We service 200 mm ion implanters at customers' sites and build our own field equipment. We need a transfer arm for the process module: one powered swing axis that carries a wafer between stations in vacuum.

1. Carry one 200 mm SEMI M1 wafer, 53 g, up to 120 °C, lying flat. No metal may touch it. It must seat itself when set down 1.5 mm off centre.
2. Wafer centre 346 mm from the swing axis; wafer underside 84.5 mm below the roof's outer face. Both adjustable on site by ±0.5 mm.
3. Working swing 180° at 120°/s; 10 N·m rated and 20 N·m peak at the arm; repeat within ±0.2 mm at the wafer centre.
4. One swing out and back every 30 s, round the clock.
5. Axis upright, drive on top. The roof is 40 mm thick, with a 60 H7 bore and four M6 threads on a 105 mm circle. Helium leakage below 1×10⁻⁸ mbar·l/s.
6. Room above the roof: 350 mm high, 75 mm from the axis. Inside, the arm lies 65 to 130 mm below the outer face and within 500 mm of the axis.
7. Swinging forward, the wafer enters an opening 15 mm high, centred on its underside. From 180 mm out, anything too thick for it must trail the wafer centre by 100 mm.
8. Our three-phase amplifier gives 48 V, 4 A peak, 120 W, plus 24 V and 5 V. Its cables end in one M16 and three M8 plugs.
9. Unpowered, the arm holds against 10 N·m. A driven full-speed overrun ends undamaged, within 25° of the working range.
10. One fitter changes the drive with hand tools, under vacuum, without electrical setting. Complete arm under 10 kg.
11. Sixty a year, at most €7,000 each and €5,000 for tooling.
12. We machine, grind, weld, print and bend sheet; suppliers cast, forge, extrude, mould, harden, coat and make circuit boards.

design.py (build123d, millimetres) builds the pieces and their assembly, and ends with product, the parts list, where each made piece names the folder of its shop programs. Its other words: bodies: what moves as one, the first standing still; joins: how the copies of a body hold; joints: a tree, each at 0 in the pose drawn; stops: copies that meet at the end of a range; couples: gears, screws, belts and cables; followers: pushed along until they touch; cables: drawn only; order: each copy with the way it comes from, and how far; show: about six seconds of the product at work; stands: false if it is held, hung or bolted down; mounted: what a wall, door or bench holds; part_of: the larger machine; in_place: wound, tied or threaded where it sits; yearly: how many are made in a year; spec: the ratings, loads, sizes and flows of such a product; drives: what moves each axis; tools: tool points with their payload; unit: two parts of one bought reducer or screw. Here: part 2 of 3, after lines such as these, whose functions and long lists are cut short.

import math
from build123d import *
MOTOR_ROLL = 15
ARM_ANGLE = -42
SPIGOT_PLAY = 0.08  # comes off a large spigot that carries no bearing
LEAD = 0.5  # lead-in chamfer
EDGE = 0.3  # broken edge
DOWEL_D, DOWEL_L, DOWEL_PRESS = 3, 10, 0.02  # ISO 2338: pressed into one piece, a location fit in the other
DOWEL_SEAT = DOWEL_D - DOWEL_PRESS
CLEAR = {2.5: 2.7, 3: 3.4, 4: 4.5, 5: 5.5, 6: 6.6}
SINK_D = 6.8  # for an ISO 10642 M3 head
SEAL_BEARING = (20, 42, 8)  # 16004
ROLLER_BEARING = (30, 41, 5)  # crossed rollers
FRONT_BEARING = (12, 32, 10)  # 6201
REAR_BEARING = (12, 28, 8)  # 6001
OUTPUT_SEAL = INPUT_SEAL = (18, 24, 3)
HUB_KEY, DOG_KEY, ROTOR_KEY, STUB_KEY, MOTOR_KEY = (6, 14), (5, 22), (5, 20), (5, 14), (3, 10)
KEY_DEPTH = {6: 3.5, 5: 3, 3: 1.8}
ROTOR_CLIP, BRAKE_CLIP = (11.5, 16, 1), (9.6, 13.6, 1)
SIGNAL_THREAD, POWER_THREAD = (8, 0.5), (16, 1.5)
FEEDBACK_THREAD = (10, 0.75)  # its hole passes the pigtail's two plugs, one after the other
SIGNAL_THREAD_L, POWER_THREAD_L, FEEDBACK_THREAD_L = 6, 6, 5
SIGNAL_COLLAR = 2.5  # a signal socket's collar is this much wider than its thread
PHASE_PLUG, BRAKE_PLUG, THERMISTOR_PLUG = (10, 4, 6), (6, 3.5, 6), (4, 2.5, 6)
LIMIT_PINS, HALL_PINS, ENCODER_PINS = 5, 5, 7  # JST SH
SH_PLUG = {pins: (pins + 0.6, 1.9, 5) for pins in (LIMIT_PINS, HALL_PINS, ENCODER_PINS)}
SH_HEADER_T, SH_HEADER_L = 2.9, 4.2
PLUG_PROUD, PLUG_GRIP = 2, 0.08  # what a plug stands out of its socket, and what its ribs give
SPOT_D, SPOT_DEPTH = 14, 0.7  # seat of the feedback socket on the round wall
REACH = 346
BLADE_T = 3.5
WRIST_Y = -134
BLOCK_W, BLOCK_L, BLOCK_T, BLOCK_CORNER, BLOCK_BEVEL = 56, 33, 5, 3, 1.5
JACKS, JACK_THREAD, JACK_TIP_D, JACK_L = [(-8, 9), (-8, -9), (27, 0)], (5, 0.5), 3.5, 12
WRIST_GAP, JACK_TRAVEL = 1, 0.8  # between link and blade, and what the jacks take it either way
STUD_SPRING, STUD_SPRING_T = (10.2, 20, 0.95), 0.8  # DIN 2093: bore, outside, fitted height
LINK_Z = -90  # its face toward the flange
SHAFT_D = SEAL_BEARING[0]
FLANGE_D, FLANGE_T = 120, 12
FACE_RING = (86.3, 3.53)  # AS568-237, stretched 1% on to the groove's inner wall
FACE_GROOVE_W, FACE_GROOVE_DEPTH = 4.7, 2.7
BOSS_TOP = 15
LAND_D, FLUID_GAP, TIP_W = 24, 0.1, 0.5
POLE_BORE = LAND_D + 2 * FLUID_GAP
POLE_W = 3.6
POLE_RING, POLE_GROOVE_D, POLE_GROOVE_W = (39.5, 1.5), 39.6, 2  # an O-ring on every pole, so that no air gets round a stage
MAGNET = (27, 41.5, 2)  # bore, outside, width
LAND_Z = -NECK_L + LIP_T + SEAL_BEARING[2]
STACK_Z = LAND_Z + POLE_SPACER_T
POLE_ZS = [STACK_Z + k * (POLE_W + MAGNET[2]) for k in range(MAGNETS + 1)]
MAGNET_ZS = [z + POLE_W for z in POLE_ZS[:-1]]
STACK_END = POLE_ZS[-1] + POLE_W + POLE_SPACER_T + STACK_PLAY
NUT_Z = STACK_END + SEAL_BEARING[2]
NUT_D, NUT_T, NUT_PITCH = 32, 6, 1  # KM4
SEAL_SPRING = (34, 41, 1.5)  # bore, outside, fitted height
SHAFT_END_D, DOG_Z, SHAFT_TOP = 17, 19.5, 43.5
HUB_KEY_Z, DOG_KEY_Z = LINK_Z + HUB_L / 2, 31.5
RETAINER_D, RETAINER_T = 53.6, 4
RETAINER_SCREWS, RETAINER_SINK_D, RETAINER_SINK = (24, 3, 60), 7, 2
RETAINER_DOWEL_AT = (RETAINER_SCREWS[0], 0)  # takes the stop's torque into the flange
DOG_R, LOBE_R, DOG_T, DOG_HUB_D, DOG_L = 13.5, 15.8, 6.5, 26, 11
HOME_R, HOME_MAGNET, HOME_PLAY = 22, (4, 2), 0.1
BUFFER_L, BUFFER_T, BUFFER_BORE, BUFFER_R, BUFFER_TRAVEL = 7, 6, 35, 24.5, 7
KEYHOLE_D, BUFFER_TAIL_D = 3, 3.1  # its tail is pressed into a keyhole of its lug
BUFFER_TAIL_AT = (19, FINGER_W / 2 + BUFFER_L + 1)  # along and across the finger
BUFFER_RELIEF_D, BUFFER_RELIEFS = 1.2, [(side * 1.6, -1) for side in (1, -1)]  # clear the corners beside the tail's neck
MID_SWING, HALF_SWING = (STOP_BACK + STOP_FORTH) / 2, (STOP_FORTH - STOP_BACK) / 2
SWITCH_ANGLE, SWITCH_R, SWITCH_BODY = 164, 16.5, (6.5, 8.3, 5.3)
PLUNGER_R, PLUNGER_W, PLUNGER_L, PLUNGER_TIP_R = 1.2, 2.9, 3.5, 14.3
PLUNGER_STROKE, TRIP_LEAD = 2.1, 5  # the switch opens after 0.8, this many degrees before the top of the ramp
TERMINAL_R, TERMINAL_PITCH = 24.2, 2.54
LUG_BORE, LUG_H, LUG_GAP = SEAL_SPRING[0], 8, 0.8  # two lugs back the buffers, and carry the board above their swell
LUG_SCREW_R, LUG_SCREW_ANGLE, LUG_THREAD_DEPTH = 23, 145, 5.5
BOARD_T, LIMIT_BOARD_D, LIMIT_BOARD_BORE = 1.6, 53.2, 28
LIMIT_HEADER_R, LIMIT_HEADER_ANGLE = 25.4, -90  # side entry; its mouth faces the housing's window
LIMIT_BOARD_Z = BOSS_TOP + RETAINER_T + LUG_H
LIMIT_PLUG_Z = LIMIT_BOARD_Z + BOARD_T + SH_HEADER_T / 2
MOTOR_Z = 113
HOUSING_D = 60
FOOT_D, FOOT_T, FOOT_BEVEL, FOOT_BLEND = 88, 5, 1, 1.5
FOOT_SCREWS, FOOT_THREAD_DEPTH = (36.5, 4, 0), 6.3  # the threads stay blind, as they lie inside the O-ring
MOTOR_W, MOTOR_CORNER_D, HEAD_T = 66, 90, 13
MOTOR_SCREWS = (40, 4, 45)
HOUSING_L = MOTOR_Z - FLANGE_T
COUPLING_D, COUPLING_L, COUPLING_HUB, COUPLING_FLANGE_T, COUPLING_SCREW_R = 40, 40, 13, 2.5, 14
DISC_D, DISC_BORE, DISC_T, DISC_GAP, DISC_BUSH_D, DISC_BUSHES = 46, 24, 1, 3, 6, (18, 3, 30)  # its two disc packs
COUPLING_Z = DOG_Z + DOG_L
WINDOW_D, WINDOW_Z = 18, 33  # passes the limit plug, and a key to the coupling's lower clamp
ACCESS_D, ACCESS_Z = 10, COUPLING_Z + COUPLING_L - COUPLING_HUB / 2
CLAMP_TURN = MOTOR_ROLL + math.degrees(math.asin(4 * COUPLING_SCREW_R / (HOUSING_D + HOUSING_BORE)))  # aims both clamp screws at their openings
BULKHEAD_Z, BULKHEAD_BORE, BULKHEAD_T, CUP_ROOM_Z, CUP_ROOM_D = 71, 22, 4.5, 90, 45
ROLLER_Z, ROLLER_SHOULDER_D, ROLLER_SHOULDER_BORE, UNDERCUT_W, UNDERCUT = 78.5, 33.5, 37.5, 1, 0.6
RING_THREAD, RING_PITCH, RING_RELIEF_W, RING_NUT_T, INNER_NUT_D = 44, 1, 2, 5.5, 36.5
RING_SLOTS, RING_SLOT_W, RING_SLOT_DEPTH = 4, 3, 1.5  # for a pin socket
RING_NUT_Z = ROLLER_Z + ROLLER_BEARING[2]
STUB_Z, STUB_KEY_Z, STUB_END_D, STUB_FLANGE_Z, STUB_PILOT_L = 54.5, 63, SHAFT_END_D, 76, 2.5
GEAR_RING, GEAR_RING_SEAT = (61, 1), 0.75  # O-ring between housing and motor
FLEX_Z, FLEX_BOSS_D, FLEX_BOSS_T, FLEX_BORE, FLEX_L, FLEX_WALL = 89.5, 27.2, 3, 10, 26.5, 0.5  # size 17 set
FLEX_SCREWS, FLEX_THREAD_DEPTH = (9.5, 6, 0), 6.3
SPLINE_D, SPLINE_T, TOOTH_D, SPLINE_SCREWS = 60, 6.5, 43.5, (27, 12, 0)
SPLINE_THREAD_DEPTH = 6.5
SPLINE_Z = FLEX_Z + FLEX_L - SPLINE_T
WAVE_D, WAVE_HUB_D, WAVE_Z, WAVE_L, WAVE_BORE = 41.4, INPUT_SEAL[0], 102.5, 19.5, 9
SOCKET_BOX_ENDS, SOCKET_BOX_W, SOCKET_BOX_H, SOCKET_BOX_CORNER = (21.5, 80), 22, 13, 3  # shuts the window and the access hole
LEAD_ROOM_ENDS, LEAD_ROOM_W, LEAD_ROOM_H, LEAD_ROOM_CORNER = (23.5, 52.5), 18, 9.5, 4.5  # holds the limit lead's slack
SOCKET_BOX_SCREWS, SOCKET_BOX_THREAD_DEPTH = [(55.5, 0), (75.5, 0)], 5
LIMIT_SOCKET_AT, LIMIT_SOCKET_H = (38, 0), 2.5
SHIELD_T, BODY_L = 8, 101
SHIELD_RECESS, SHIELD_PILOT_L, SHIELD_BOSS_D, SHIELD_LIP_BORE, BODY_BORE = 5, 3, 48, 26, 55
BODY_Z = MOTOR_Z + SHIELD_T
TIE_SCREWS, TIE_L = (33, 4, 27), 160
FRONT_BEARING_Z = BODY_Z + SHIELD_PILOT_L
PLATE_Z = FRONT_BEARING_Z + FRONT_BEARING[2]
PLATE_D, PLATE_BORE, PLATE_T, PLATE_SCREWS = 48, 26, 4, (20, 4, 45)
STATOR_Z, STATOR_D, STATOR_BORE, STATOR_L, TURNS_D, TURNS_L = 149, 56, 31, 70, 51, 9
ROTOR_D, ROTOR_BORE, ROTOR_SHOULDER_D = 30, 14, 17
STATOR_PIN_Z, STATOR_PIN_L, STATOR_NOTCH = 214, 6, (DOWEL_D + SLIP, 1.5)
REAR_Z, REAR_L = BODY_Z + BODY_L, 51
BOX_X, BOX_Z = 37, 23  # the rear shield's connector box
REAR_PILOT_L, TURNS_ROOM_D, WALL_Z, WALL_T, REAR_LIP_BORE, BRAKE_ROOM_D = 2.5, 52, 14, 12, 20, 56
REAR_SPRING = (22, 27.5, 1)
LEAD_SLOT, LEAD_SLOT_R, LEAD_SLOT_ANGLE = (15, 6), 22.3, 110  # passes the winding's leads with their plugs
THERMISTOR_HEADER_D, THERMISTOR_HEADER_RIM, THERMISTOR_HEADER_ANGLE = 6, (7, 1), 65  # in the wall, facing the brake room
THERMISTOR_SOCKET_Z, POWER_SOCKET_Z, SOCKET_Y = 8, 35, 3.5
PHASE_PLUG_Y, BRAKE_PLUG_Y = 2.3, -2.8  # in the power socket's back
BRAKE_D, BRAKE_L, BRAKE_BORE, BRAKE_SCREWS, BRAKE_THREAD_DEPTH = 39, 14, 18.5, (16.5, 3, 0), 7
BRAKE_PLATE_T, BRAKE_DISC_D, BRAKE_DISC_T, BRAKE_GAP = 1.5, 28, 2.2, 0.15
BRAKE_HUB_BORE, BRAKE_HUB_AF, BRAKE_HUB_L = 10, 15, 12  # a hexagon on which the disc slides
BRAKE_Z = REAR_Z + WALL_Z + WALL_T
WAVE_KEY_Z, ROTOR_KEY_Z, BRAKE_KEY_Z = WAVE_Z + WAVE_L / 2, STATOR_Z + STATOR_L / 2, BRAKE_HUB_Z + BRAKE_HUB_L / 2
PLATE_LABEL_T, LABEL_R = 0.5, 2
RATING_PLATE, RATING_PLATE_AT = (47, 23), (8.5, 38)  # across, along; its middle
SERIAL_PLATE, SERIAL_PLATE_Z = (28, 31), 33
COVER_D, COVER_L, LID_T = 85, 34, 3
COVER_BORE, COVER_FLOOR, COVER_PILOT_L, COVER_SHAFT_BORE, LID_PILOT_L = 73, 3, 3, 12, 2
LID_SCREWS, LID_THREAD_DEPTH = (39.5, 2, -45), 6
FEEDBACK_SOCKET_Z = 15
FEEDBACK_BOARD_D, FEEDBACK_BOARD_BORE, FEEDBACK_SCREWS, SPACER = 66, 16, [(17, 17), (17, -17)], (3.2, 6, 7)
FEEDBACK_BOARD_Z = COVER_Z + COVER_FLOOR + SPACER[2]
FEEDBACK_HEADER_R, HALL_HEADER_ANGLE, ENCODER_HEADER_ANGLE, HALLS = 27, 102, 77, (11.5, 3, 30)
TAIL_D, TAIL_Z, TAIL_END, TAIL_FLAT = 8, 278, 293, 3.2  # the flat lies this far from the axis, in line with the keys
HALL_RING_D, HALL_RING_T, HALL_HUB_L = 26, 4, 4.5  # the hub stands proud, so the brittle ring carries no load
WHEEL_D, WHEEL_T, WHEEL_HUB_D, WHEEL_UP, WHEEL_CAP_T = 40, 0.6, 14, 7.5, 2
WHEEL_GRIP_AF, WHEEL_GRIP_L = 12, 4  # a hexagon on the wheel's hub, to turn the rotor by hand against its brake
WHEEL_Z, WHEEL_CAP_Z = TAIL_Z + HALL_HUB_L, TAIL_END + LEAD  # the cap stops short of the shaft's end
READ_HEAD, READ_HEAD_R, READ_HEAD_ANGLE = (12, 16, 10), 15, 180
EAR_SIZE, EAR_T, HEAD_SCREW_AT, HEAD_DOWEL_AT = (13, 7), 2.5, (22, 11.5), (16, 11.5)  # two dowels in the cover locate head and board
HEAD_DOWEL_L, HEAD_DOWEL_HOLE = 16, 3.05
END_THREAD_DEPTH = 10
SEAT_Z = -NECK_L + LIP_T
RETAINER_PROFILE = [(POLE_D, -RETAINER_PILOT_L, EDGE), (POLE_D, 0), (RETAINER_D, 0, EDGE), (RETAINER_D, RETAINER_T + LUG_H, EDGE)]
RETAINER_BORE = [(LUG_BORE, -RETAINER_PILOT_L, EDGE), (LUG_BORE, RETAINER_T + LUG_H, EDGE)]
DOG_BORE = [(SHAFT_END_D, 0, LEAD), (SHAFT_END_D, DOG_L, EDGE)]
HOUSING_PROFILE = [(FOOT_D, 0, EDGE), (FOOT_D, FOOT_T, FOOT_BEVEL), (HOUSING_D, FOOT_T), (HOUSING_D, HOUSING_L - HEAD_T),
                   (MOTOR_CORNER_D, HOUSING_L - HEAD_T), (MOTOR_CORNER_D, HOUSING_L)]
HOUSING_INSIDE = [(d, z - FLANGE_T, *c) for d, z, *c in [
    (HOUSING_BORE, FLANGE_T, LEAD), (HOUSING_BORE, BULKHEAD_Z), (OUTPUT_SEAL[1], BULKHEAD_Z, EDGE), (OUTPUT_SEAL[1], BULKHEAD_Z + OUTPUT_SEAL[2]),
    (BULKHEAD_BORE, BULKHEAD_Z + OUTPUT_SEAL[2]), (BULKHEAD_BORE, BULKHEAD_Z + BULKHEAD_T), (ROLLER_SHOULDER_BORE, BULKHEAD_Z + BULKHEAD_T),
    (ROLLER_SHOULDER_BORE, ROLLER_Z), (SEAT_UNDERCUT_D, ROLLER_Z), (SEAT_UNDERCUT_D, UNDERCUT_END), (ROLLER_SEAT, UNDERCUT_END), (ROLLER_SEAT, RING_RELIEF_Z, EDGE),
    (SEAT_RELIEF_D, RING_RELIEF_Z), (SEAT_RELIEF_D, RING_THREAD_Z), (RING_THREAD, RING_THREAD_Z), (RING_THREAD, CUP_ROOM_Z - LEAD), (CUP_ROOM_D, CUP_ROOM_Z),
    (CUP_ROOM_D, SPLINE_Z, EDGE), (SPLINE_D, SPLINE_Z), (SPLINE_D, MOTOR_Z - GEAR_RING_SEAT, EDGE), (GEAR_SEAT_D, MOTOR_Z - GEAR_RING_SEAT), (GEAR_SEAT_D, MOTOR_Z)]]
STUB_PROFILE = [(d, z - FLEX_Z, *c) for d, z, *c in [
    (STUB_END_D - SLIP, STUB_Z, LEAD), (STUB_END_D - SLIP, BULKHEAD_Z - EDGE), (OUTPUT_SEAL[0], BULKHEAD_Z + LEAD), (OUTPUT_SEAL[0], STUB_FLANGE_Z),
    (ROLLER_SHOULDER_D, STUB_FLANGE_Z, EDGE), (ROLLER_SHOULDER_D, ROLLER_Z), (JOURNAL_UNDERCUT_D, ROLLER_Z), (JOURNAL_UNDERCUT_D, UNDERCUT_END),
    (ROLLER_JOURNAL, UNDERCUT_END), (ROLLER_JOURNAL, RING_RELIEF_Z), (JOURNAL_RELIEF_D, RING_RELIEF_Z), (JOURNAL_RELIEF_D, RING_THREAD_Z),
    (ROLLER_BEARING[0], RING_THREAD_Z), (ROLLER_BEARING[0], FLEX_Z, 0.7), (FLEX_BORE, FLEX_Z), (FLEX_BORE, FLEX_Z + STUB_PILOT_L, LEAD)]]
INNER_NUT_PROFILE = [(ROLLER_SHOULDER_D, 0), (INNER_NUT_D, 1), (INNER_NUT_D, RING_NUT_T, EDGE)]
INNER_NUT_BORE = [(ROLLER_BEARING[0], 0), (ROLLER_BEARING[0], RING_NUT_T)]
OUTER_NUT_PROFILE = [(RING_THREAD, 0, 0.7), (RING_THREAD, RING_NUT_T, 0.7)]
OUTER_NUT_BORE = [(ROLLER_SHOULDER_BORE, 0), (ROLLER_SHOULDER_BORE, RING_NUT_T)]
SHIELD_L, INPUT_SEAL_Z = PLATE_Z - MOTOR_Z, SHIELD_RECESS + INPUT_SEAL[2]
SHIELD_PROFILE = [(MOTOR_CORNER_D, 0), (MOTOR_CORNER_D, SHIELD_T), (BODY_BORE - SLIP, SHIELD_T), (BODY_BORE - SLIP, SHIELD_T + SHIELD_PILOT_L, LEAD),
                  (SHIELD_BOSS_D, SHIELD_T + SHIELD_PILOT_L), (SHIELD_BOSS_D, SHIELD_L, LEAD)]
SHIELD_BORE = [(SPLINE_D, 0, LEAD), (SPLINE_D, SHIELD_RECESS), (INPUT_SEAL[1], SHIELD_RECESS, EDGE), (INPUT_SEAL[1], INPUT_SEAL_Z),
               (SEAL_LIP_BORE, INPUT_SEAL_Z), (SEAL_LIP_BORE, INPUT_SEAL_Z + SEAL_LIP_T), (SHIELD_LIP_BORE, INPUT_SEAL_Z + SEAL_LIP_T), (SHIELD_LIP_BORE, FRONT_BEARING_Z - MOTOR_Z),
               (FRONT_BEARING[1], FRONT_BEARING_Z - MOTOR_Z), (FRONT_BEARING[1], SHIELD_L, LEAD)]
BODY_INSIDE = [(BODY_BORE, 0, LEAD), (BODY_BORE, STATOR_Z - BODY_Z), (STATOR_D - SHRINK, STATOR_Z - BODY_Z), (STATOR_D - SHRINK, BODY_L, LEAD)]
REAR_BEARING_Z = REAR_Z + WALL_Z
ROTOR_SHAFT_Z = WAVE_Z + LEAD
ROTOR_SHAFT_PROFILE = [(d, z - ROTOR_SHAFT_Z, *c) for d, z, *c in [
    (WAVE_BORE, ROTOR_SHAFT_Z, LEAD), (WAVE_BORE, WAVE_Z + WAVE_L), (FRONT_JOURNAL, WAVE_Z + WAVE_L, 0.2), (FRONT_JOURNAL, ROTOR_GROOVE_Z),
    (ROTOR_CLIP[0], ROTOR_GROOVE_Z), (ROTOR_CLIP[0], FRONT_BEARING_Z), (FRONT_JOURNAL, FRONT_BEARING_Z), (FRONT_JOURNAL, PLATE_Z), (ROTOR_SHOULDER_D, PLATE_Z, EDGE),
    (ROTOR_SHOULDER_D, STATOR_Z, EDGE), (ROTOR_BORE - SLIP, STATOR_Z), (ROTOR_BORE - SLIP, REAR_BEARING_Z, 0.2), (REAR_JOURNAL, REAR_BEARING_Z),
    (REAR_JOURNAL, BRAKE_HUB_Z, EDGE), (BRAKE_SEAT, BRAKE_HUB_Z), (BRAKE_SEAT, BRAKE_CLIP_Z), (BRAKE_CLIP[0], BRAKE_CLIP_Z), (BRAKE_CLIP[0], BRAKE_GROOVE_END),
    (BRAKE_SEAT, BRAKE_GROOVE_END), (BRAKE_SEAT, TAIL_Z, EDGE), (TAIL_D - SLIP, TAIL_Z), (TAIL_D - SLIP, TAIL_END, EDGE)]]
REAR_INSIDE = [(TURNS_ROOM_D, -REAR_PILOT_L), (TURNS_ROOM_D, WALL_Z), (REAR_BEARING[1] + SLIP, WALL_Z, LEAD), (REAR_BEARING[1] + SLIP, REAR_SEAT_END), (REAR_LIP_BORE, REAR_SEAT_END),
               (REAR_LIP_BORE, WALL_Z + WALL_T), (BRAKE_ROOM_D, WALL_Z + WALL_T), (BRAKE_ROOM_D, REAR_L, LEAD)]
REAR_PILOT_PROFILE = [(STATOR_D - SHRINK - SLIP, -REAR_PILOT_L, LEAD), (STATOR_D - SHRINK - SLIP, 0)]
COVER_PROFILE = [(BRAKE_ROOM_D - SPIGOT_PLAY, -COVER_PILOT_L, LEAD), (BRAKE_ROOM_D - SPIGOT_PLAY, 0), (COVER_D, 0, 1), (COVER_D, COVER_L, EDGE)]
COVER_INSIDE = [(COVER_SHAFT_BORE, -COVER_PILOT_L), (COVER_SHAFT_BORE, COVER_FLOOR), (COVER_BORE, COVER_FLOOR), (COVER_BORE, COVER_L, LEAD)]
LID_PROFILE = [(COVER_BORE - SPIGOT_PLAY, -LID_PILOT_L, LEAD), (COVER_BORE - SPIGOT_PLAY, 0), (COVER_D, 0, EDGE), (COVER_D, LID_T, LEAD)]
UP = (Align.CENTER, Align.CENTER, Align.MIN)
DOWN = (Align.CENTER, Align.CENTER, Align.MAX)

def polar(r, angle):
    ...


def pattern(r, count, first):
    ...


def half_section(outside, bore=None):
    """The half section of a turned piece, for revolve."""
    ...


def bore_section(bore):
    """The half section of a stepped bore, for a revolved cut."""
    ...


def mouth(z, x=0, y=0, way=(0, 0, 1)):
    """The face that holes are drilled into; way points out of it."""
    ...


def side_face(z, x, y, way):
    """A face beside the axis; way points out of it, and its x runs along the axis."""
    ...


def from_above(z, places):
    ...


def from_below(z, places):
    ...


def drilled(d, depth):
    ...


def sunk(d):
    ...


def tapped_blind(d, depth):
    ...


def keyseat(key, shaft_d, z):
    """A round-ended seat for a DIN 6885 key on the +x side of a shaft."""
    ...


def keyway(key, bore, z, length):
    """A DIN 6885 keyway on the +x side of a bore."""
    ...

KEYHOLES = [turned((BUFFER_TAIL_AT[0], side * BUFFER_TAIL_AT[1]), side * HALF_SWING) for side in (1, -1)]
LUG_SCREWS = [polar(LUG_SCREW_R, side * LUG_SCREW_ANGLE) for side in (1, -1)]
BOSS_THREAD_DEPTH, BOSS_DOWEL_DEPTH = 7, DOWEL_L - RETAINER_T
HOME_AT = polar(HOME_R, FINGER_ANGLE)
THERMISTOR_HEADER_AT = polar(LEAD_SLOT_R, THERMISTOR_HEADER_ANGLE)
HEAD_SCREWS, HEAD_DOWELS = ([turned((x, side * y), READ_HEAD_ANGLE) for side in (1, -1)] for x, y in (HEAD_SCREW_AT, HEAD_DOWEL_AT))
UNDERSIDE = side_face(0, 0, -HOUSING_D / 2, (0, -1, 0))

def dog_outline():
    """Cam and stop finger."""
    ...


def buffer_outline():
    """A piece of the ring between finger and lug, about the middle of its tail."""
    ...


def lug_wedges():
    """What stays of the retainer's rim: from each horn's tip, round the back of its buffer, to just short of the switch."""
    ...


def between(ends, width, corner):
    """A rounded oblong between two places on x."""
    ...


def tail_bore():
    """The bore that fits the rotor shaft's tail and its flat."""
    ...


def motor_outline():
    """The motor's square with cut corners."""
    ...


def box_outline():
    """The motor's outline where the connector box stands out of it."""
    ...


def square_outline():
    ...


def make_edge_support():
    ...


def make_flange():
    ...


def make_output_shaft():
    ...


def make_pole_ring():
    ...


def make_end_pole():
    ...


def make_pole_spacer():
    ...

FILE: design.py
def make_retainer():
    with BuildPart() as retainer:
        revolve(half_section(RETAINER_PROFILE, RETAINER_BORE), Axis.Z)
        with BuildSketch(Plane.XY.offset(RETAINER_T)):
            Circle(RETAINER_D)
            add(lug_wedges(), mode=Mode.SUBTRACT)
        extrude(amount=LUG_H, mode=Mode.SUBTRACT)
        with from_above(RETAINER_T, pattern(*RETAINER_SCREWS)):
            drilled(CLEAR[3], RETAINER_T)
            drilled(RETAINER_SINK_D, RETAINER_SINK)
        with from_above(RETAINER_T, [RETAINER_DOWEL_AT]):
            drilled(DOWEL_D, RETAINER_T)
        with from_above(RETAINER_T + LUG_H, KEYHOLES):
            drilled(KEYHOLE_D, LUG_H)
        with from_above(RETAINER_T + LUG_H, LUG_SCREWS):
            tapped_blind(2.5, LUG_THREAD_DEPTH)
    return retainer.part


def make_stop_buffer():
    with BuildPart() as buffer:
        extrude(buffer_outline(), amount=BUFFER_T)
        with from_above(BUFFER_T, BUFFER_RELIEFS):
            drilled(BUFFER_RELIEF_D, BUFFER_T)
    return buffer.part


def make_stop_dog():
    with BuildPart() as dog:
        extrude(dog_outline(), amount=DOG_T)
        Cylinder(DOG_HUB_D / 2, DOG_L, align=UP)
        revolve(bore_section(DOG_BORE), Axis.Z, mode=Mode.SUBTRACT)
        keyway(DOG_KEY, SHAFT_END_D, 0, DOG_L)
        with from_above(DOG_T, [HOME_AT]):
            drilled(HOME_MAGNET[0] + HOME_PLAY, HOME_MAGNET[1])
    return dog.part


def make_limit_board():
    with BuildPart() as board:
        Cylinder(LIMIT_BOARD_D / 2, BOARD_T, align=UP)
        with from_above(BOARD_T, [(0, 0)]):
            drilled(LIMIT_BOARD_BORE, BOARD_T)
        with from_above(BOARD_T, LUG_SCREWS):
            drilled(CLEAR[2.5], BOARD_T)
    return board.part


# ================================================================ Made pieces: housing and reducer
def make_drive_housing():
    with BuildPart() as housing:
        revolve(half_section(HOUSING_PROFILE, HOUSING_INSIDE), Axis.Z)
        fillet(housing.edges().sort_by_distance((HOUSING_D / 2, 0, FOOT_T)).filter_by(GeomType.CIRCLE)[0], FOOT_BLEND)
        with BuildSketch(Plane.XY.offset(HOUSING_L - HEAD_T)):
            Circle(MOTOR_CORNER_D)
            Rectangle(MOTOR_W, MOTOR_W, mode=Mode.SUBTRACT)
        extrude(amount=HEAD_T, mode=Mode.SUBTRACT)
        with from_above(FOOT_T, pattern(*FOOT_SCREWS)):
            drilled(CLEAR[5], FOOT_T)
        with from_above(HOUSING_L, pattern(*MOTOR_SCREWS)):
            drilled(5, HEAD_T)
        with from_above(SPLINE_Z - FLANGE_T, pattern(*SPLINE_SCREWS)):
            tapped_blind(3, SPLINE_THREAD_DEPTH)
        underside = Pos(0, 0, -FLANGE_T) * UNDERSIDE
        for z, d in ((WINDOW_Z, WINDOW_D), (ACCESS_Z, ACCESS_D)):
            with Locations(underside * Pos(z, 0)):
                drilled(d, HOUSING_D / 4)
        with Locations(*[underside * Pos(*screw) for screw in SOCKET_BOX_SCREWS]):
            tapped_blind(3, SOCKET_BOX_THREAD_DEPTH)
    return housing.part


def make_socket_box():
    with BuildPart() as box:
        extrude(between(SOCKET_BOX_ENDS, SOCKET_BOX_W, SOCKET_BOX_CORNER), amount=SOCKET_BOX_H, both=True)
        chamfer(box.edges().group_by(Axis.Z)[-1], EDGE)
        with BuildSketch(Plane.YZ):
            with Locations((0, -HOUSING_D / 2)):
                Circle(HOUSING_D / 2)
        extrude(amount=HOUSING_L, mode=Mode.SUBTRACT)
        extrude(between(LEAD_ROOM_ENDS, LEAD_ROOM_W, LEAD_ROOM_CORNER), amount=LEAD_ROOM_H, both=True, mode=Mode.SUBTRACT)
        with from_above(SOCKET_BOX_H, [LIMIT_SOCKET_AT]):
            drilled(SIGNAL_THREAD[0], SOCKET_BOX_H)
        with from_above(SOCKET_BOX_H, SOCKET_BOX_SCREWS):
            drilled(CLEAR[3], 2 * SOCKET_BOX_H)
    return box.part


def make_reducer_shaft():
    with BuildPart() as shaft:
        revolve(half_section(STUB_PROFILE), Axis.Z)
        keyseat(STUB_KEY, STUB_END_D, STUB_KEY_Z - FLEX_Z)
        with from_above(0, pattern(*FLEX_SCREWS)):
            tapped_blind(5, FLEX_THREAD_DEPTH)
    return shaft.part


def make_inner_ring_nut(profile=INNER_NUT_PROFILE, bore=INNER_NUT_BORE):
    with BuildPart() as nut:
        revolve(half_section(profile, bore), Axis.Z)
        with Locations((0, 0, RING_NUT_T)), PolarLocations(0, RING_SLOTS):
            Box(RING_THREAD, RING_SLOT_W, RING_SLOT_DEPTH, align=(Align.MIN, Align.CENTER, Align.MAX), mode=Mode.SUBTRACT)
    return nut.part


def make_outer_ring_nut():
    return make_inner_ring_nut(OUTER_NUT_PROFILE, OUTER_NUT_BORE)


# ================================================================ Made pieces: the motor
def make_front_shield():
    with BuildPart() as shield:
        revolve(half_section(SHIELD_PROFILE, SHIELD_BORE), Axis.Z)
        extrude(square_outline(), amount=SHIELD_L, mode=Mode.INTERSECT)
        with from_below(0, pattern(*MOTOR_SCREWS)):
            drilled(CLEAR[5], SHIELD_T)
        with from_below(0, pattern(*TIE_SCREWS)):
            drilled(3, SHIELD_T)
        with from_below(SHIELD_RECESS, pattern(*PLATE_SCREWS)):
            drilled(CLEAR[3], SHIELD_L)
            sunk(SINK_D)
    return shield.part


def make_bearing_plate():
    with BuildPart() as plate:
        with BuildSketch():
            Circle(PLATE_D / 2)
            Circle(PLATE_BORE / 2, mode=Mode.SUBTRACT)
        extrude(amount=PLATE_T)
        with from_above(PLATE_T, pattern(*PLATE_SCREWS)):
            drilled(3, PLATE_T)
    return plate.part


def make_motor_body():
    with BuildPart() as body:
        extrude(motor_outline(), amount=BODY_L)
        revolve(bore_section(BODY_INSIDE), Axis.Z, mode=Mode.SUBTRACT)
        with from_above(BODY_L, pattern(*TIE_SCREWS)):
            drilled(CLEAR[3], BODY_L)
        with Locations(mouth(STATOR_PIN_Z - BODY_Z, 0, -MOTOR_W / 2, (0, -1, 0))):
            drilled(DOWEL_SEAT, MOTOR_W / 4)
    return body.part


def make_rear_shield():
    with BuildPart() as shield:
        extrude(motor_outline(), amount=BOX_Z)
        extrude(box_outline().moved(Pos(0, 0, BOX_Z)), amount=REAR_L - BOX_Z, dir=(0, 0, 1))
        revolve(half_section(REAR_PILOT_PROFILE), Axis.Z)
        revolve(bore_section(REAR_INSIDE), Axis.Z, mode=Mode.SUBTRACT)
        with from_above(REAR_L, pattern(*TIE_SCREWS)):
            drilled(CLEAR[3], REAR_L)
        with from_above(WALL_Z + WALL_T, pattern(*BRAKE_SCREWS)):
            tapped_blind(2.5, BRAKE_THREAD_DEPTH)
        with from_above(WALL_Z + WALL_T, [THERMISTOR_HEADER_AT]):
            drilled(THERMISTOR_HEADER_D, WALL_T)
        with BuildSketch(Plane.XY.offset(WALL_Z)):
            with Locations(polar(LEAD_SLOT_R, LEAD_SLOT_ANGLE)):
                SlotOverall(*LEAD_SLOT, rotation=LEAD_SLOT_ANGLE + 90)
        extrude(amount=WALL_T, mode=Mode.SUBTRACT)
        with Locations(mouth(THERMISTOR_SOCKET_Z, BOX_X, SOCKET_Y, (1, 0, 0))):
            drilled(SIGNAL_THREAD[0], BOX_X / 2)
        with Locations(mouth(POWER_SOCKET_Z, BOX_X, SOCKET_Y, (1, 0, 0))):
            drilled(POWER_THREAD[0], BOX_X / 2)
    return shield.part


def make_rotor_shaft():
    with BuildPart() as shaft:
        revolve(half_section(ROTOR_SHAFT_PROFILE), Axis.Z)
        keyseat(MOTOR_KEY, WAVE_BORE, WAVE_KEY_Z - ROTOR_SHAFT_Z)
        keyseat(ROTOR_KEY, ROTOR_BORE, ROTOR_KEY_Z - ROTOR_SHAFT_Z)
        keyseat(MOTOR_KEY, BRAKE_HUB_BORE, BRAKE_KEY_Z - ROTOR_SHAFT_Z)
        with Locations((TAIL_FLAT, 0, TAIL_Z - ROTOR_SHAFT_Z)):
            Box(TAIL_D, TAIL_D, TAIL_END - TAIL_Z, align=(Align.MIN, Align.CENTER, Align.MIN), mode=Mode.SUBTRACT)
        with from_below(0, [(0, 0)]):
            tapped_blind(3, END_THREAD_DEPTH)
        with from_above(TAIL_END - ROTOR_SHAFT_Z, [(0, 0)]):
            tapped_blind(3, END_THREAD_DEPTH)
    return shaft.part


def make_rear_cover():
    with BuildPart() as cover:
        revolve(half_section(COVER_PROFILE, COVER_INSIDE), Axis.Z)
        with from_below(0, pattern(*TIE_SCREWS)):
            drilled(CLEAR[3], COVER_FLOOR)
        with from_below(-COVER_PILOT_L, FEEDBACK_SCREWS + HEAD_SCREWS):
            drilled(3, COVER_PILOT_L + COVER_FLOOR)
        with from_below(-COVER_PILOT_L, HEAD_DOWELS):
            drilled(DOWEL_SEAT, COVER_PILOT_L + COVER_FLOOR)
        with from_above(COVER_L, pattern(*LID_SCREWS)):
            tapped_blind(3, LID_THREAD_DEPTH)
        with Locations(mouth(FEEDBACK_SOCKET_Z, COVER_D / 2, 0, (1, 0, 0))):
            drilled(SPOT_D, SPOT_DEPTH)
            drilled(FEEDBACK_THREAD[0], COVER_D / 4)
    return cover.part


def make_lid():
    with BuildPart() as lid:
        revolve(half_section(LID_PROFILE), Axis.Z)
        with from_above(LID_T, pattern(*LID_SCREWS)):
            drilled(CLEAR[3], LID_T)
    return lid.part


def make_feedback_board():
    with BuildPart() as board:
        Cylinder(FEEDBACK_BOARD_D / 2, BOARD_T, align=UP)
        with from_above(BOARD_T, [(0, 0)]):
            drilled(FEEDBACK_BOARD_BORE, BOARD_T)
        with from_above(BOARD_T, FEEDBACK_SCREWS + HEAD_SCREWS):
            drilled(SPACER[0], BOARD_T)
        with from_above(BOARD_T, HEAD_DOWELS):
            drilled(HEAD_DOWEL_HOLE, BOARD_T)
    return board.part


def make_rating_plate(size=RATING_PLATE):
    with BuildPart() as plate:
        with BuildSketch():
            RectangleRounded(*size, LABEL_R)
        extrude(amount=PLATE_LABEL_T)
    return plate.part


def make_serial_plate():
    return make_rating_plate(SERIAL_PLATE)


# ================================================================ Bought pieces
def make_ring(bore, outside, width, lead=0):
    with BuildPart() as ring:
        Cylinder(outside / 2, width, align=UP)
        if bore:
            Cylinder(bore / 2, width, align=UP, mode=Mode.SUBTRACT)
        if lead:
            chamfer(ring.edges().filter_by(GeomType.CIRCLE), lead)
    return ring.part


def make_inner_ring(bore, outside, width):
    return make_ring(bore, bore + 0.32 * (outside - bore), width, EDGE)


def make_outer_ring(bore, outside, width):
    return make_ring(bore + 0.32 * (outside - bore) + 0.6, outside, width, EDGE)


def make_o_ring(bore, cord):
    with BuildPart() as ring:
        Torus((bore + cord) / 2, cord / 2)
    return ring.part


def make_lip_seal(shaft, outside, width):
    """Its back lies on z = 0; the lip points to the grease and is drawn a little into the shaft."""
    r, rim = shaft / 2, outside / 2
    with BuildPart() as seal:
        with BuildSketch(Plane.XZ):
            Polygon((r + 0.4, 0), (rim - EDGE, 0), (rim, EDGE), (rim, width), (rim - 0.8, width), (rim - 0.8, 1), (r + 1.3, 1),
                    (r + 0.6, width - 0.4), (r - 0.15, width - 0.8), (r + 0.4, 0.8), align=None)
        revolve(axis=Axis.Z)
    return seal.part


def make_dowel(length=DOWEL_L):
    return make_ring(0, DOWEL_D, length, EDGE)


def make_circlip(groove_d, free_d, thickness):
    with BuildPart() as clip:
        add(make_ring(*sorted((groove_d, free_d)), thickness))
        Box(max(groove_d, free_d), groove_d / 4, thickness, align=(Align.MIN, Align.CENTER, Align.MIN), mode=Mode.SUBTRACT)
    return clip.part


def make_key(square, length):
    with BuildPart() as key:
        with BuildSketch(Plane.YZ):
            SlotOverall(length, square, rotation=90)
        extrude(amount=square)
    return key.part

def make_screw(d, length, head_profile, socket, start=0):
    """A socket screw: the head bears on z = 0 and the shank points down."""
    with BuildPart() as screw:
        revolve(half_section([(d, -length, 0.12 * d), (d, start), *head_profile]), Axis.Z)
        with BuildSketch(Plane.XY.offset(head_profile[-1][1])):
            RegularPolygon(socket / 2, 6, major_radius=False)
        extrude(amount=-0.4 * d, mode=Mode.SUBTRACT)
    return screw.part


def make_cap_screw(d, length):
    head, socket = {2.5: (4.5, 2), 3: (5.5, 2.5), 4: (7, 3), 5: (8.5, 4)}[d]
    return make_screw(d, length, [(head, 0), (head, d, 0.1 * d)], socket)


def make_button_screw(d, length):
    head, socket = {3: (5.7, 2), 4: (7.6, 2.5), 5: (9.5, 3)}[d]
    return make_screw(d, length, [(head, 0), (head, 0.08 * d), (0.9 * head, 0.22 * d), (0.55 * head, 0.55 * d)], socket)


def make_sunk_screw(length):
    return make_screw(3, length, [(6.72, 0)], 2, start=-1.86)


def make_jack_screw():
    """Its flat point lies on z = 0."""
    d = JACK_THREAD[0]
    with BuildPart() as screw:
        revolve(half_section([(d, -JACK_L, EDGE), (d, 0, (d - JACK_TIP_D) / 2)]), Axis.Z)
        with BuildSketch(Plane.XY.offset(-JACK_L)):
            RegularPolygon(d / 4, 6, major_radius=False)
        extrude(amount=0.6 * d, mode=Mode.SUBTRACT)
    return screw.part


def make_stud_spring():
    """A disc spring at its fitted height; its rim lies on z = 0."""
    bore, outside, high = STUD_SPRING
    with BuildPart() as spring:
        with BuildSketch(Plane.XZ):
            Polygon((outside / 2, 0), (outside / 2, STUD_SPRING_T), (bore / 2, high), (bore / 2, high - STUD_SPRING_T), align=None)
        revolve(axis=Axis.Z)
    return spring.part


def make_fluid_ring():
    """The fluid beside one pole tip, with its meniscus against the pole's face."""
    meniscus = 0.7
    with BuildPart() as fluid:
        revolve(half_section([(POLE_BORE + 2 * meniscus, 0), (POLE_BORE + 0.2, meniscus)], [(LAND_D, 0), (LAND_D, meniscus)]), Axis.Z)
    return fluid.part


def make_locknut():
    with BuildPart() as nut:
        revolve(half_section([(26, 0), (NUT_D, 1.5), (NUT_D, NUT_T, EDGE)], [(SHAFT_D, 0), (SHAFT_D, NUT_T)]), Axis.Z)
        with PolarLocations(NUT_D / 2, 4):
            Box(4, 4, NUT_T, align=UP, mode=Mode.SUBTRACT)
    return nut.part


def make_switch_body():
    """Hangs under z = 0, with its face toward the axis at x = 0."""
    deep, _, high = SWITCH_BODY
    with BuildPart() as body:
        Box(*SWITCH_BODY, align=(Align.MIN, Align.CENTER, Align.MAX))
        with Locations((0, 0, -high / 2)):
            Box(PLUNGER_TIP_R + PLUNGER_L + PLUNGER_STROKE - SWITCH_R, 2 * PLUNGER_R + 0.1, PLUNGER_W + 0.1, align=(Align.MIN, Align.CENTER, Align.CENTER), mode=Mode.SUBTRACT)
        with Locations(*[(deep, k * TERMINAL_PITCH, 0) for k in (-1, 0, 1)]):
            Box(TERMINAL_R - SWITCH_R - deep + 0.4, 0.9, high / 2, align=(Align.MIN, Align.CENTER, Align.MAX))
    return body.part


def make_switch_plunger():
    """Its tip is at x = 0."""
    with BuildPart() as plunger:
        with BuildSketch():
            with Locations((PLUNGER_R, 0)):
                Circle(PLUNGER_R)
                Rectangle(PLUNGER_L - PLUNGER_R, 2 * PLUNGER_R, align=(Align.MIN, Align.CENTER))
        extrude(amount=PLUNGER_W / 2, both=True)
    return plunger.part


def make_plug(width, thickness, length):
    """Its nose lies on z = 0 and its lead leaves upward; one cut corner keys it."""
    with BuildPart() as plug:
        Box(width, thickness, length, align=UP)
        chamfer(plug.edges().filter_by(Axis.Z).group_by(Axis.X)[-1].sort_by(Axis.Y)[-1], thickness / 3)
    return plug.part


def plugged(size):
    """Where a plug sits in a face."""
    return Pos(0, 0, PLUG_PROUD - size[2])


def plug_cavity(size):
    add(make_plug(size[0] - PLUG_GRIP, *size[1:]).moved(plugged(size)), mode=Mode.SUBTRACT)


def make_header(pins):
    """JST SH; its mouth lies on z = 0."""
    with BuildPart() as header:
        Box(pins + 2, SH_HEADER_T, SH_HEADER_L, align=DOWN)
        plug_cavity(SH_PLUG[pins])
    return header.part


def make_thermistor_header():
    """Ends the thermistor socket's pigtail; its mouth lies on z = 0."""
    d, (rim_d, rim_t) = THERMISTOR_HEADER_D + PLUG_GRIP, THERMISTOR_HEADER_RIM
    with BuildPart() as header:
        revolve(half_section([(rim_d, -WALL_T - rim_t), (rim_d, -WALL_T), (d, -WALL_T), (d, 0, EDGE)]), Axis.Z)
        plug_cavity(THERMISTOR_PLUG)
    return header.part


def make_coupling():
    """Two clamp hubs and a spacer; bushes hang each disc pack on its hub and on the spacer in turn."""
    flange, spacer = COUPLING_HUB - COUPLING_FLANGE_T, COUPLING_HUB + DISC_GAP
    disc = COUPLING_HUB + (DISC_GAP - DISC_T) / 2
    r, count, first = DISC_BUSHES
    hub = [(COUPLING_D, 0, LEAD), (COUPLING_D, flange), (DISC_D, flange), (DISC_D, COUPLING_HUB)]
    with BuildPart() as coupling:
        revolve(half_section(hub, [(SHAFT_END_D, 0, LEAD), (SHAFT_END_D, COUPLING_HUB)]), Axis.Z)
        for start, end in ((disc, disc + DISC_T), (spacer, COUPLING_L / 2)):
            revolve(half_section([(DISC_D, start), (DISC_D, end)], [(DISC_BORE, start), (DISC_BORE, end)]), Axis.Z)
        for z, turn in ((COUPLING_HUB, 0), (disc + DISC_T, 180 / count)):
            with from_above(z, pattern(r, count, first + turn)):
                Cylinder(DISC_BUSH_D / 2, disc - COUPLING_HUB, align=UP)
        mirror(about=Plane.XY.offset(COUPLING_L / 2))
        keyway(DOG_KEY, SHAFT_END_D, 0, COUPLING_HUB)
        keyway(STUB_KEY, STUB_END_D, COUPLING_L - COUPLING_HUB, COUPLING_HUB)
        for z in (COUPLING_HUB / 2, COUPLING_L - COUPLING_HUB / 2):
            with Locations(Rot(0, 0, CLAMP_TURN) * Pos(0, 0, z)):
                Box(COUPLING_D / 2, 1, COUPLING_HUB - 2 * COUPLING_FLANGE_T - 1, align=(Align.MAX, Align.CENTER, Align.CENTER), mode=Mode.SUBTRACT)
            with Locations(Rot(0, 0, CLAMP_TURN) * mouth(z, -COUPLING_SCREW_R, -COUPLING_D / 2, (0, -1, 0))):
                drilled(7.5, COUPLING_D / 4)
                drilled(3, COUPLING_D / 4 + 2)
    return coupling.part


def make_circular_spline():
    with BuildPart() as spline:
        add(make_ring(TOOTH_D + 0.1, SPLINE_D, SPLINE_T, LEAD))
        with from_above(SPLINE_T, pattern(*SPLINE_SCREWS)):
            drilled(CLEAR[3], SPLINE_T)
    return spline.part


def make_flexspline():
    bore = WAVE_D + 0.2
    outside = [(FLEX_BOSS_D, 0), (FLEX_BOSS_D, FLEX_BOSS_T - FLEX_WALL), (bore + 2 * FLEX_WALL, FLEX_BOSS_T - FLEX_WALL), (bore + 2 * FLEX_WALL, FLEX_L - SPLINE_T),
               (TOOTH_D - 0.1, FLEX_L - SPLINE_T), (TOOTH_D - 0.1, FLEX_L)]
    with BuildPart() as cup:
        revolve(half_section(outside, [(FLEX_BORE, 0, LEAD), (FLEX_BORE, FLEX_BOSS_T), (bore, FLEX_BOSS_T), (bore, FLEX_L)]), Axis.Z)
        with from_above(FLEX_BOSS_T, pattern(*FLEX_SCREWS)):
            drilled(CLEAR[5], FLEX_BOSS_T)
    return cup.part


def make_wave_generator():
    cam = SPLINE_Z - WAVE_Z
    outside = [(WAVE_HUB_D, 0), (WAVE_HUB_D, cam), (WAVE_D, cam, LEAD), (WAVE_D, cam + SPLINE_T, LEAD), (WAVE_HUB_D, cam + SPLINE_T), (WAVE_HUB_D, WAVE_L, LEAD)]
    with BuildPart() as wave:
        revolve(half_section(outside, [(WAVE_BORE, 0), (WAVE_BORE, WAVE_L, LEAD)]), Axis.Z)
        keyway(MOTOR_KEY, WAVE_BORE, 0, WAVE_L)
    return wave.part


def make_stator():
    outside = [(TURNS_D, -TURNS_L, 3), (TURNS_D, 0), (STATOR_D, 0), (STATOR_D, STATOR_L), (TURNS_D, STATOR_L), (TURNS_D, STATOR_L + TURNS_L, 3)]
    inside = [(STATOR_BORE + 2, -TURNS_L, 2), (STATOR_BORE + 2, 0), (STATOR_BORE, 0), (STATOR_BORE, STATOR_L), (STATOR_BORE + 2, STATOR_L), (STATOR_BORE + 2, STATOR_L + TURNS_L, 2)]
    with BuildPart() as stator:
        revolve(half_section(outside, inside), Axis.Z)
        with Locations((0, -STATOR_D / 2, 0)):
            Box(*STATOR_NOTCH, STATOR_L, align=(Align.CENTER, Align.MIN, Align.MIN), mode=Mode.SUBTRACT)
    return stator.part


def make_rotor():
    with BuildPart() as rotor:
        add(make_ring(ROTOR_BORE, ROTOR_D, STATOR_L, LEAD))
        keyway(ROTOR_KEY, ROTOR_BORE, 0, STATOR_L)
    return rotor.part


def make_brake_body():
    """Plate, armature and coil housing, with room for the friction disc between the first two."""
    armature = BRAKE_PLATE_T + BRAKE_DISC_T + 2 * BRAKE_GAP
    inside = [(BRAKE_BORE, 0), (BRAKE_BORE, BRAKE_PLATE_T), (BRAKE_DISC_D + 1, BRAKE_PLATE_T), (BRAKE_DISC_D + 1, armature), (BRAKE_BORE, armature), (BRAKE_BORE, BRAKE_L)]
    with BuildPart() as body:
        revolve(half_section([(BRAKE_D, 0), (BRAKE_D, BRAKE_L, LEAD)], inside), Axis.Z)
        with from_above(BRAKE_L, pattern(*BRAKE_SCREWS)):
            drilled(CLEAR[2.5], BRAKE_L)
    return body.part


def make_brake_disc():
    """It slides on the hub, so the armature pinches it against the plate."""
    with BuildPart() as disc:
        with BuildSketch():
            Circle(BRAKE_DISC_D / 2)
            RegularPolygon((BRAKE_HUB_AF + SPIGOT_PLAY) / 2, 6, major_radius=False, mode=Mode.SUBTRACT)
        extrude(amount=BRAKE_DISC_T)
    return disc.part


def make_brake_hub():
    with BuildPart() as hub:
        with BuildSketch():
            RegularPolygon(BRAKE_HUB_AF / 2, 6, major_radius=False)
        extrude(amount=BRAKE_HUB_L)
        chamfer(hub.edges().group_by(Axis.Z)[-1], EDGE)
        revolve(bore_section([(BRAKE_HUB_BORE, 0, EDGE), (BRAKE_HUB_BORE, BRAKE_HUB_L)]), Axis.Z, mode=Mode.SUBTRACT)
        keyway(MOTOR_KEY, BRAKE_HUB_BORE, 0, BRAKE_HUB_L)
    return hub.part


def make_commutation_magnet():
    """The ring with its steel hub."""
    with BuildPart() as magnet:
        add(make_ring(0, HALL_RING_D, HALL_RING_T, 0.2))
        Cylinder(WHEEL_HUB_D / 2, HALL_HUB_L, align=UP)
        extrude(tail_bore(), amount=HALL_HUB_L, mode=Mode.SUBTRACT)
        with from_below(0, [(0, 0)]):
            sunk(TAIL_D + 2 * EDGE)
    return magnet.part


def make_code_wheel():
    depth = WHEEL_CAP_Z - WHEEL_Z
    outside = [(WHEEL_HUB_D, 0), (WHEEL_HUB_D, WHEEL_UP), (WHEEL_D, WHEEL_UP), (WHEEL_D, WHEEL_UP + WHEEL_T), (WHEEL_HUB_D, WHEEL_UP + WHEEL_T), (WHEEL_HUB_D, depth + WHEEL_CAP_T)]
    with BuildPart() as wheel:
        revolve(half_section(outside), Axis.Z)
        with BuildSketch(Plane.XY.offset(depth + WHEEL_CAP_T - WHEEL_GRIP_L)):
            Circle(WHEEL_HUB_D)
            RegularPolygon(WHEEL_GRIP_AF / 2, 6, major_radius=False, mode=Mode.SUBTRACT)
        extrude(amount=WHEEL_GRIP_L, mode=Mode.SUBTRACT)
        extrude(tail_bore(), amount=depth, mode=Mode.SUBTRACT)
        with from_below(0, [(0, 0)]):
            sunk(TAIL_D + 2 * EDGE)
            drilled(CLEAR[3], depth + WHEEL_CAP_T)
    return wheel.part


def make_read_head():
    """Stands on the board, about the drive axis, with a slot for the wheel and two ears."""
    slot = WHEEL_Z + WHEEL_UP - FEEDBACK_BOARD_Z - BOARD_T
    (screw_x, y), (dowel_x, _) = HEAD_SCREW_AT, HEAD_DOWEL_AT
    with BuildPart() as head:
        with Locations((READ_HEAD_R, 0, 0)):
            Box(*READ_HEAD, align=(Align.MIN, Align.CENTER, Align.MIN))
        with Locations((0, 0, slot - WHEEL_T)):
            Cylinder(WHEEL_D / 2 + 0.5, 3 * WHEEL_T, align=UP, mode=Mode.SUBTRACT)
        for side in (1, -1):
            with Locations(((screw_x + dowel_x) / 2, side * y)):
                Box(*EAR_SIZE, EAR_T, align=UP)
            with from_above(EAR_T, [(screw_x, side * y)]):
                drilled(CLEAR[3], EAR_T)
            with from_above(EAR_T, [(dowel_x, side * y)]):
                drilled(DOWEL_D, EAR_T)
    return head.part


def make_signal_socket(d=SIGNAL_THREAD[0], length=SIGNAL_THREAD_L):
    """An M8 panel socket under its cap; it seats on z = 0."""
    collar = d + SIGNAL_COLLAR
    with BuildPart() as socket:
        revolve(half_section([(d, -length), (d, 0), (collar, 0), (collar, 1.5), (7, 1.5), (7, 10), (11, 10, LEAD), (11, 18, LEAD)]), Axis.Z)
    return socket.part


def make_flush_socket():
    """An M8 panel socket whose contacts lie inside the wall; it seats on z = 0."""
    d = SIGNAL_THREAD[0]
    with BuildPart() as socket:
        revolve(half_section([(d, -SIGNAL_THREAD_L), (d, 0), (d + SIGNAL_COLLAR, 0), (d + SIGNAL_COLLAR, LIMIT_SOCKET_H, LEAD)]), Axis.Z)
        with from_above(LIMIT_SOCKET_H, [(0, 0)]):
            drilled(6, SIGNAL_THREAD_L)
    return socket.part


def power_inlet(y):
    """A place on the power socket's back."""
    return Pos(0, -y, -POWER_THREAD_L) * Rot(180, 0, 0)


def make_power_socket():
    """An M16 panel socket under its cap; it seats on z = 0, and takes two plugs in its back."""
    d = POWER_THREAD[0]
    with BuildPart() as socket:
        revolve(half_section([(d, -POWER_THREAD_L), (d, 0), (21, 0), (21, 3, LEAD), (18, 3), (18, 8), (21, 8, LEAD), (21, 23, 2)]), Axis.Z)
        for y, size in ((PHASE_PLUG_Y, PHASE_PLUG), (BRAKE_PLUG_Y, BRAKE_PLUG)):
            with Locations(power_inlet(y)):
                plug_cavity(size)
    return socket.part


# ================================================================ Places
def frame(turn):
    return Location(Plane((0, 0, FLANGE_D / 2), x_dir=(0, *polar(1, turn)), z_dir=(1, 0, 0)))


DRIVE, SHAFT, ARM = frame(MOTOR_ROLL), frame(0), frame(ARM_ANGLE)
BLADE = ARM * Pos(-REACH, 0, LINK_Z + WRIST_GAP)
WRIST = BLADE * Pos(0, WRIST_Y, BLADE_T)
FLIP = Rot(180, 0, 0)
SWITCHES = [DRIVE * Rot(0, 0, side * SWITCH_ANGLE) * Pos(0, 0, LIMIT_BOARD_Z) for side in (1, -1)]
BUFFERS = [DRIVE * Pos(0, 0, BOSS_TOP + RETAINER_T + BUFFER_T / 2) * side * Rot(0, 0, HALF_SWING) * Pos(*BUFFER_TAIL_AT, -BUFFER_T / 2) for side in (Pos(), FLIP)]
SOCKET_BOX = DRIVE * UNDERSIDE
LIMIT_INLET = DRIVE * Rot(0, 0, LIMIT_HEADER_ANGLE) * Location(Plane.YZ) * Pos(0, LIMIT_PLUG_Z, LIMIT_HEADER_R)
POWER_SOCKET = DRIVE * side_face(REAR_Z + POWER_SOCKET_Z, BOX_X, SOCKET_Y, (1, 0, 0))
PHASE_INLET, BRAKE_INLET = (POWER_SOCKET * power_inlet(y) for y in (PHASE_PLUG_Y, BRAKE_PLUG_Y))
THERMISTOR_INLET = DRIVE * Pos(*THERMISTOR_HEADER_AT, BRAKE_Z) * Rot(0, 0, THERMISTOR_HEADER_ANGLE + 90)
HALL_INLET, ENCODER_INLET = (DRIVE * Pos(*polar(FEEDBACK_HEADER_R, angle), FEEDBACK_BOARD_Z + BOARD_T + SH_HEADER_L) * Rot(0, 0, angle - 90)
                             for angle in (HALL_HEADER_ANGLE, ENCODER_HEADER_ANGLE))


def on(place, z, points=((0, 0),)):
    return [place * Pos(x, y, z) for x, y in points]


def at(z, place=DRIVE):
    return place * Pos(0, 0, z)


def key_at(key, shaft_d, z):
    return SHAFT * Pos(shaft_d / 2 - KEY_DEPTH[key[0]], 0, z)


if __name__ == "__main__":
    seal_inner, seal_outer = make_inner_ring(*SEAL_BEARING), make_outer_ring(*SEAL_BEARING)
    magnet, pole, fluid, support = make_ring(*MAGNET), make_pole_ring(), make_fluid_ring(), make_edge_support()
    switch, plunger, motor_key = make_switch_body(), make_switch_plunger(), make_key(*MOTOR_KEY)
    end_pole, pole_o_ring, buffer, dowel = make_end_pole(), make_o_ring(*POLE_RING), make_stop_buffer(), make_dowel()
    retainer_top, block_top, head_z = BOSS_TOP + RETAINER_T, WRIST * Pos(0, 0, BLOCK_T), FEEDBACK_BOARD_Z + BOARD_T
    assembly = Compound(children=[
        DRIVE * make_flange(),  # Flange-1
        at(FACE_GROOVE_DEPTH - FACE_RING[1] / 2) * make_o_ring(*FACE_RING),  # Flange O-ring-1
        *[at(z) * seal_outer for z in (SEAT_Z, STACK_END)],  # Shaft bearing outer ring
        *[at(z) * seal_inner for z in (SEAT_Z, STACK_END)],  # Shaft bearing inner ring
        *[at(z) * make_pole_spacer() for z in (LAND_Z, POLE_ZS[-1] + POLE_W)],  # Pole spacer
        *[p * end_pole for p in (at(STACK_Z), at(POLE_ZS[-1] + POLE_W) * FLIP)],  # End pole
        *[at(z) * pole for z in POLE_ZS[1:-1]],  # Pole ring
        *[at(z + POLE_W / 2) * pole_o_ring for z in POLE_ZS],  # Pole O-ring
        *[at(z) * magnet for z in MAGNET_ZS],  # Ring magnet
        *[place * fluid for z in MAGNET_ZS for place in (at(z), at(z + MAGNET[2]) * FLIP)],  # Fluid ring
        SHAFT * make_output_shaft(),  # Output shaft-1
        at(NUT_Z, SHAFT) * make_locknut(),  # Locknut-1
        at(NUT_Z) * make_ring(*SEAL_SPRING),  # Preload spring-1
        at(BOSS_TOP) * make_retainer(),  # Retainer-1
        *[p * make_button_screw(3, 8) for p in on(DRIVE, retainer_top - RETAINER_SINK, pattern(*RETAINER_SCREWS))],  # Retainer screw
        DRIVE * Pos(*RETAINER_DOWEL_AT, BOSS_TOP - BOSS_DOWEL_DEPTH) * dowel,  # Retainer dowel-1
        *[p * buffer for p in BUFFERS],  # Stop buffer
        key_at(DOG_KEY, SHAFT_END_D, DOG_KEY_Z) * make_key(*DOG_KEY),  # Dog key-1
        at(DOG_Z, SHAFT) * make_stop_dog(),  # Stop dog-1
        SHAFT * Pos(*HOME_AT, DOG_Z + DOG_T - HOME_MAGNET[1]) * make_ring(0, *HOME_MAGNET, 0.15),  # Home magnet-1
        at(LIMIT_BOARD_Z) * make_limit_board(),  # Limit board-1
        *[p * Pos(SWITCH_R, 0, 0) * switch for p in SWITCHES],  # Limit switch
        *[p * Pos(PLUNGER_TIP_R, 0, -SWITCH_BODY[2] / 2) * plunger for p in SWITCHES],  # Switch plunger
        LIMIT_INLET * make_header(LIMIT_PINS),  # Limit header-1
        LIMIT_INLET * plugged(SH_PLUG[LIMIT_PINS]) * make_plug(*SH_PLUG[LIMIT_PINS]),  # Limit plug-1
        *[p * make_cap_screw(2.5, 6) for p in on(DRIVE, LIMIT_BOARD_Z + BOARD_T, LUG_SCREWS)],  # Limit board screw
        at(COUPLING_Z, SHAFT) * make_coupling(),  # Coupling-1
        at(FLANGE_T) * make_drive_housing(),  # Drive housing-1
        *[p * make_button_screw(5, 10) for p in on(DRIVE, FLANGE_T + FOOT_T, pattern(*FOOT_SCREWS))],  # Foot screw
        SOCKET_BOX * make_socket_box(),  # Socket box-1
        *[p * make_cap_screw(3, 16) for p in on(SOCKET_BOX, SOCKET_BOX_H, SOCKET_BOX_SCREWS)],  # Socket box screw
        SOCKET_BOX * Pos(*LIMIT_SOCKET_AT, SOCKET_BOX_H) * make_flush_socket(),  # Limit socket-1
        at(BULKHEAD_Z) * make_lip_seal(*OUTPUT_SEAL),  # Output seal-1
        key_at(STUB_KEY, STUB_END_D, STUB_KEY_Z) * make_key(*STUB_KEY),  # Reducer key-1
        at(ROLLER_Z) * make_outer_ring(*ROLLER_BEARING),  # Roller bearing outer ring-1
        at(ROLLER_Z) * make_inner_ring(*ROLLER_BEARING),  # Roller bearing inner ring-1
        at(RING_NUT_Z) * make_outer_ring_nut(),  # Outer ring nut-1
        at(FLEX_Z, SHAFT) * make_reducer_shaft(),  # Reducer shaft-1
        at(RING_NUT_Z, SHAFT) * make_inner_ring_nut(),  # Inner ring nut-1
        at(FLEX_Z, SHAFT) * make_flexspline(),  # Flexspline-1
        *[p * make_cap_screw(5, 8) for p in on(SHAFT, FLEX_Z + FLEX_BOSS_T, pattern(*FLEX_SCREWS))],  # Flexspline screw
        at(SPLINE_Z) * make_circular_spline(),  # Circular spline-1
        *[p * make_button_screw(3, 12) for p in on(DRIVE, SPLINE_Z + SPLINE_T, pattern(*SPLINE_SCREWS))],  # Spline screw
        at(WAVE_Z, SHAFT) * make_wave_generator(),  # Wave generator-1
        *[key_at(MOTOR_KEY, d, z) * motor_key for d, z in ((WAVE_BORE, WAVE_KEY_Z), (BRAKE_HUB_BORE, BRAKE_KEY_Z))],  # Motor key
        at(WAVE_Z) * FLIP * make_ring(3.2, 12, 1),  # End washer-1
        *[p * make_cap_screw(3, 8) for p in (at(WAVE_Z - 1) * FLIP, at(WHEEL_CAP_Z + WHEEL_CAP_T))],  # End screw
        at(MOTOR_Z - GEAR_RING_SEAT / 2) * make_o_ring(*GEAR_RING),  # Gear O-ring-1
        at(MOTOR_Z + INPUT_SEAL_Z) * FLIP * make_lip_seal(*INPUT_SEAL),  # Input seal-1
        at(MOTOR_Z) * make_front_shield(),  # Front shield-1
        *[p * make_cap_screw(5, 20) for p in on(DRIVE, BODY_Z, pattern(*MOTOR_SCREWS))],  # Motor screw
        at(FRONT_BEARING_Z) * make_outer_ring(*FRONT_BEARING),  # Front bearing outer ring-1
        at(FRONT_BEARING_Z) * make_inner_ring(*FRONT_BEARING),  # Front bearing inner ring-1
        at(PLATE_Z) * make_bearing_plate(),  # Bearing plate-1
        *[p * FLIP * make_sunk_screw(20) for p in on(DRIVE, MOTOR_Z + SHIELD_RECESS + 0.04, pattern(*PLATE_SCREWS))],  # Plate screw
        at(ROTOR_SHAFT_Z, SHAFT) * make_rotor_shaft(),  # Rotor shaft-1
        at(FRONT_BEARING_Z - ROTOR_CLIP[2]) * make_circlip(*ROTOR_CLIP),  # Rotor circlip-1
        key_at(ROTOR_KEY, ROTOR_BORE, ROTOR_KEY_Z) * make_key(*ROTOR_KEY),  # Rotor key-1
        at(STATOR_Z, SHAFT) * make_rotor(),  # Rotor-1
        at(STATOR_Z) * make_stator(),  # Stator-1
        DRIVE * mouth(STATOR_PIN_Z, 0, -MOTOR_W / 2, (0, 1, 0)) * make_dowel(STATOR_PIN_L),  # Stator pin-1
        at(BODY_Z) * make_motor_body(),  # Motor body-1
        at(REAR_BEARING_Z) * make_outer_ring(*REAR_BEARING),  # Rear bearing outer ring-1
        at(REAR_BEARING_Z) * make_inner_ring(*REAR_BEARING),  # Rear bearing inner ring-1
        at(REAR_BEARING_Z + REAR_BEARING[2]) * make_ring(*REAR_SPRING),  # Rear bearing spring-1
        at(REAR_Z) * make_rear_shield(),  # Rear shield-1
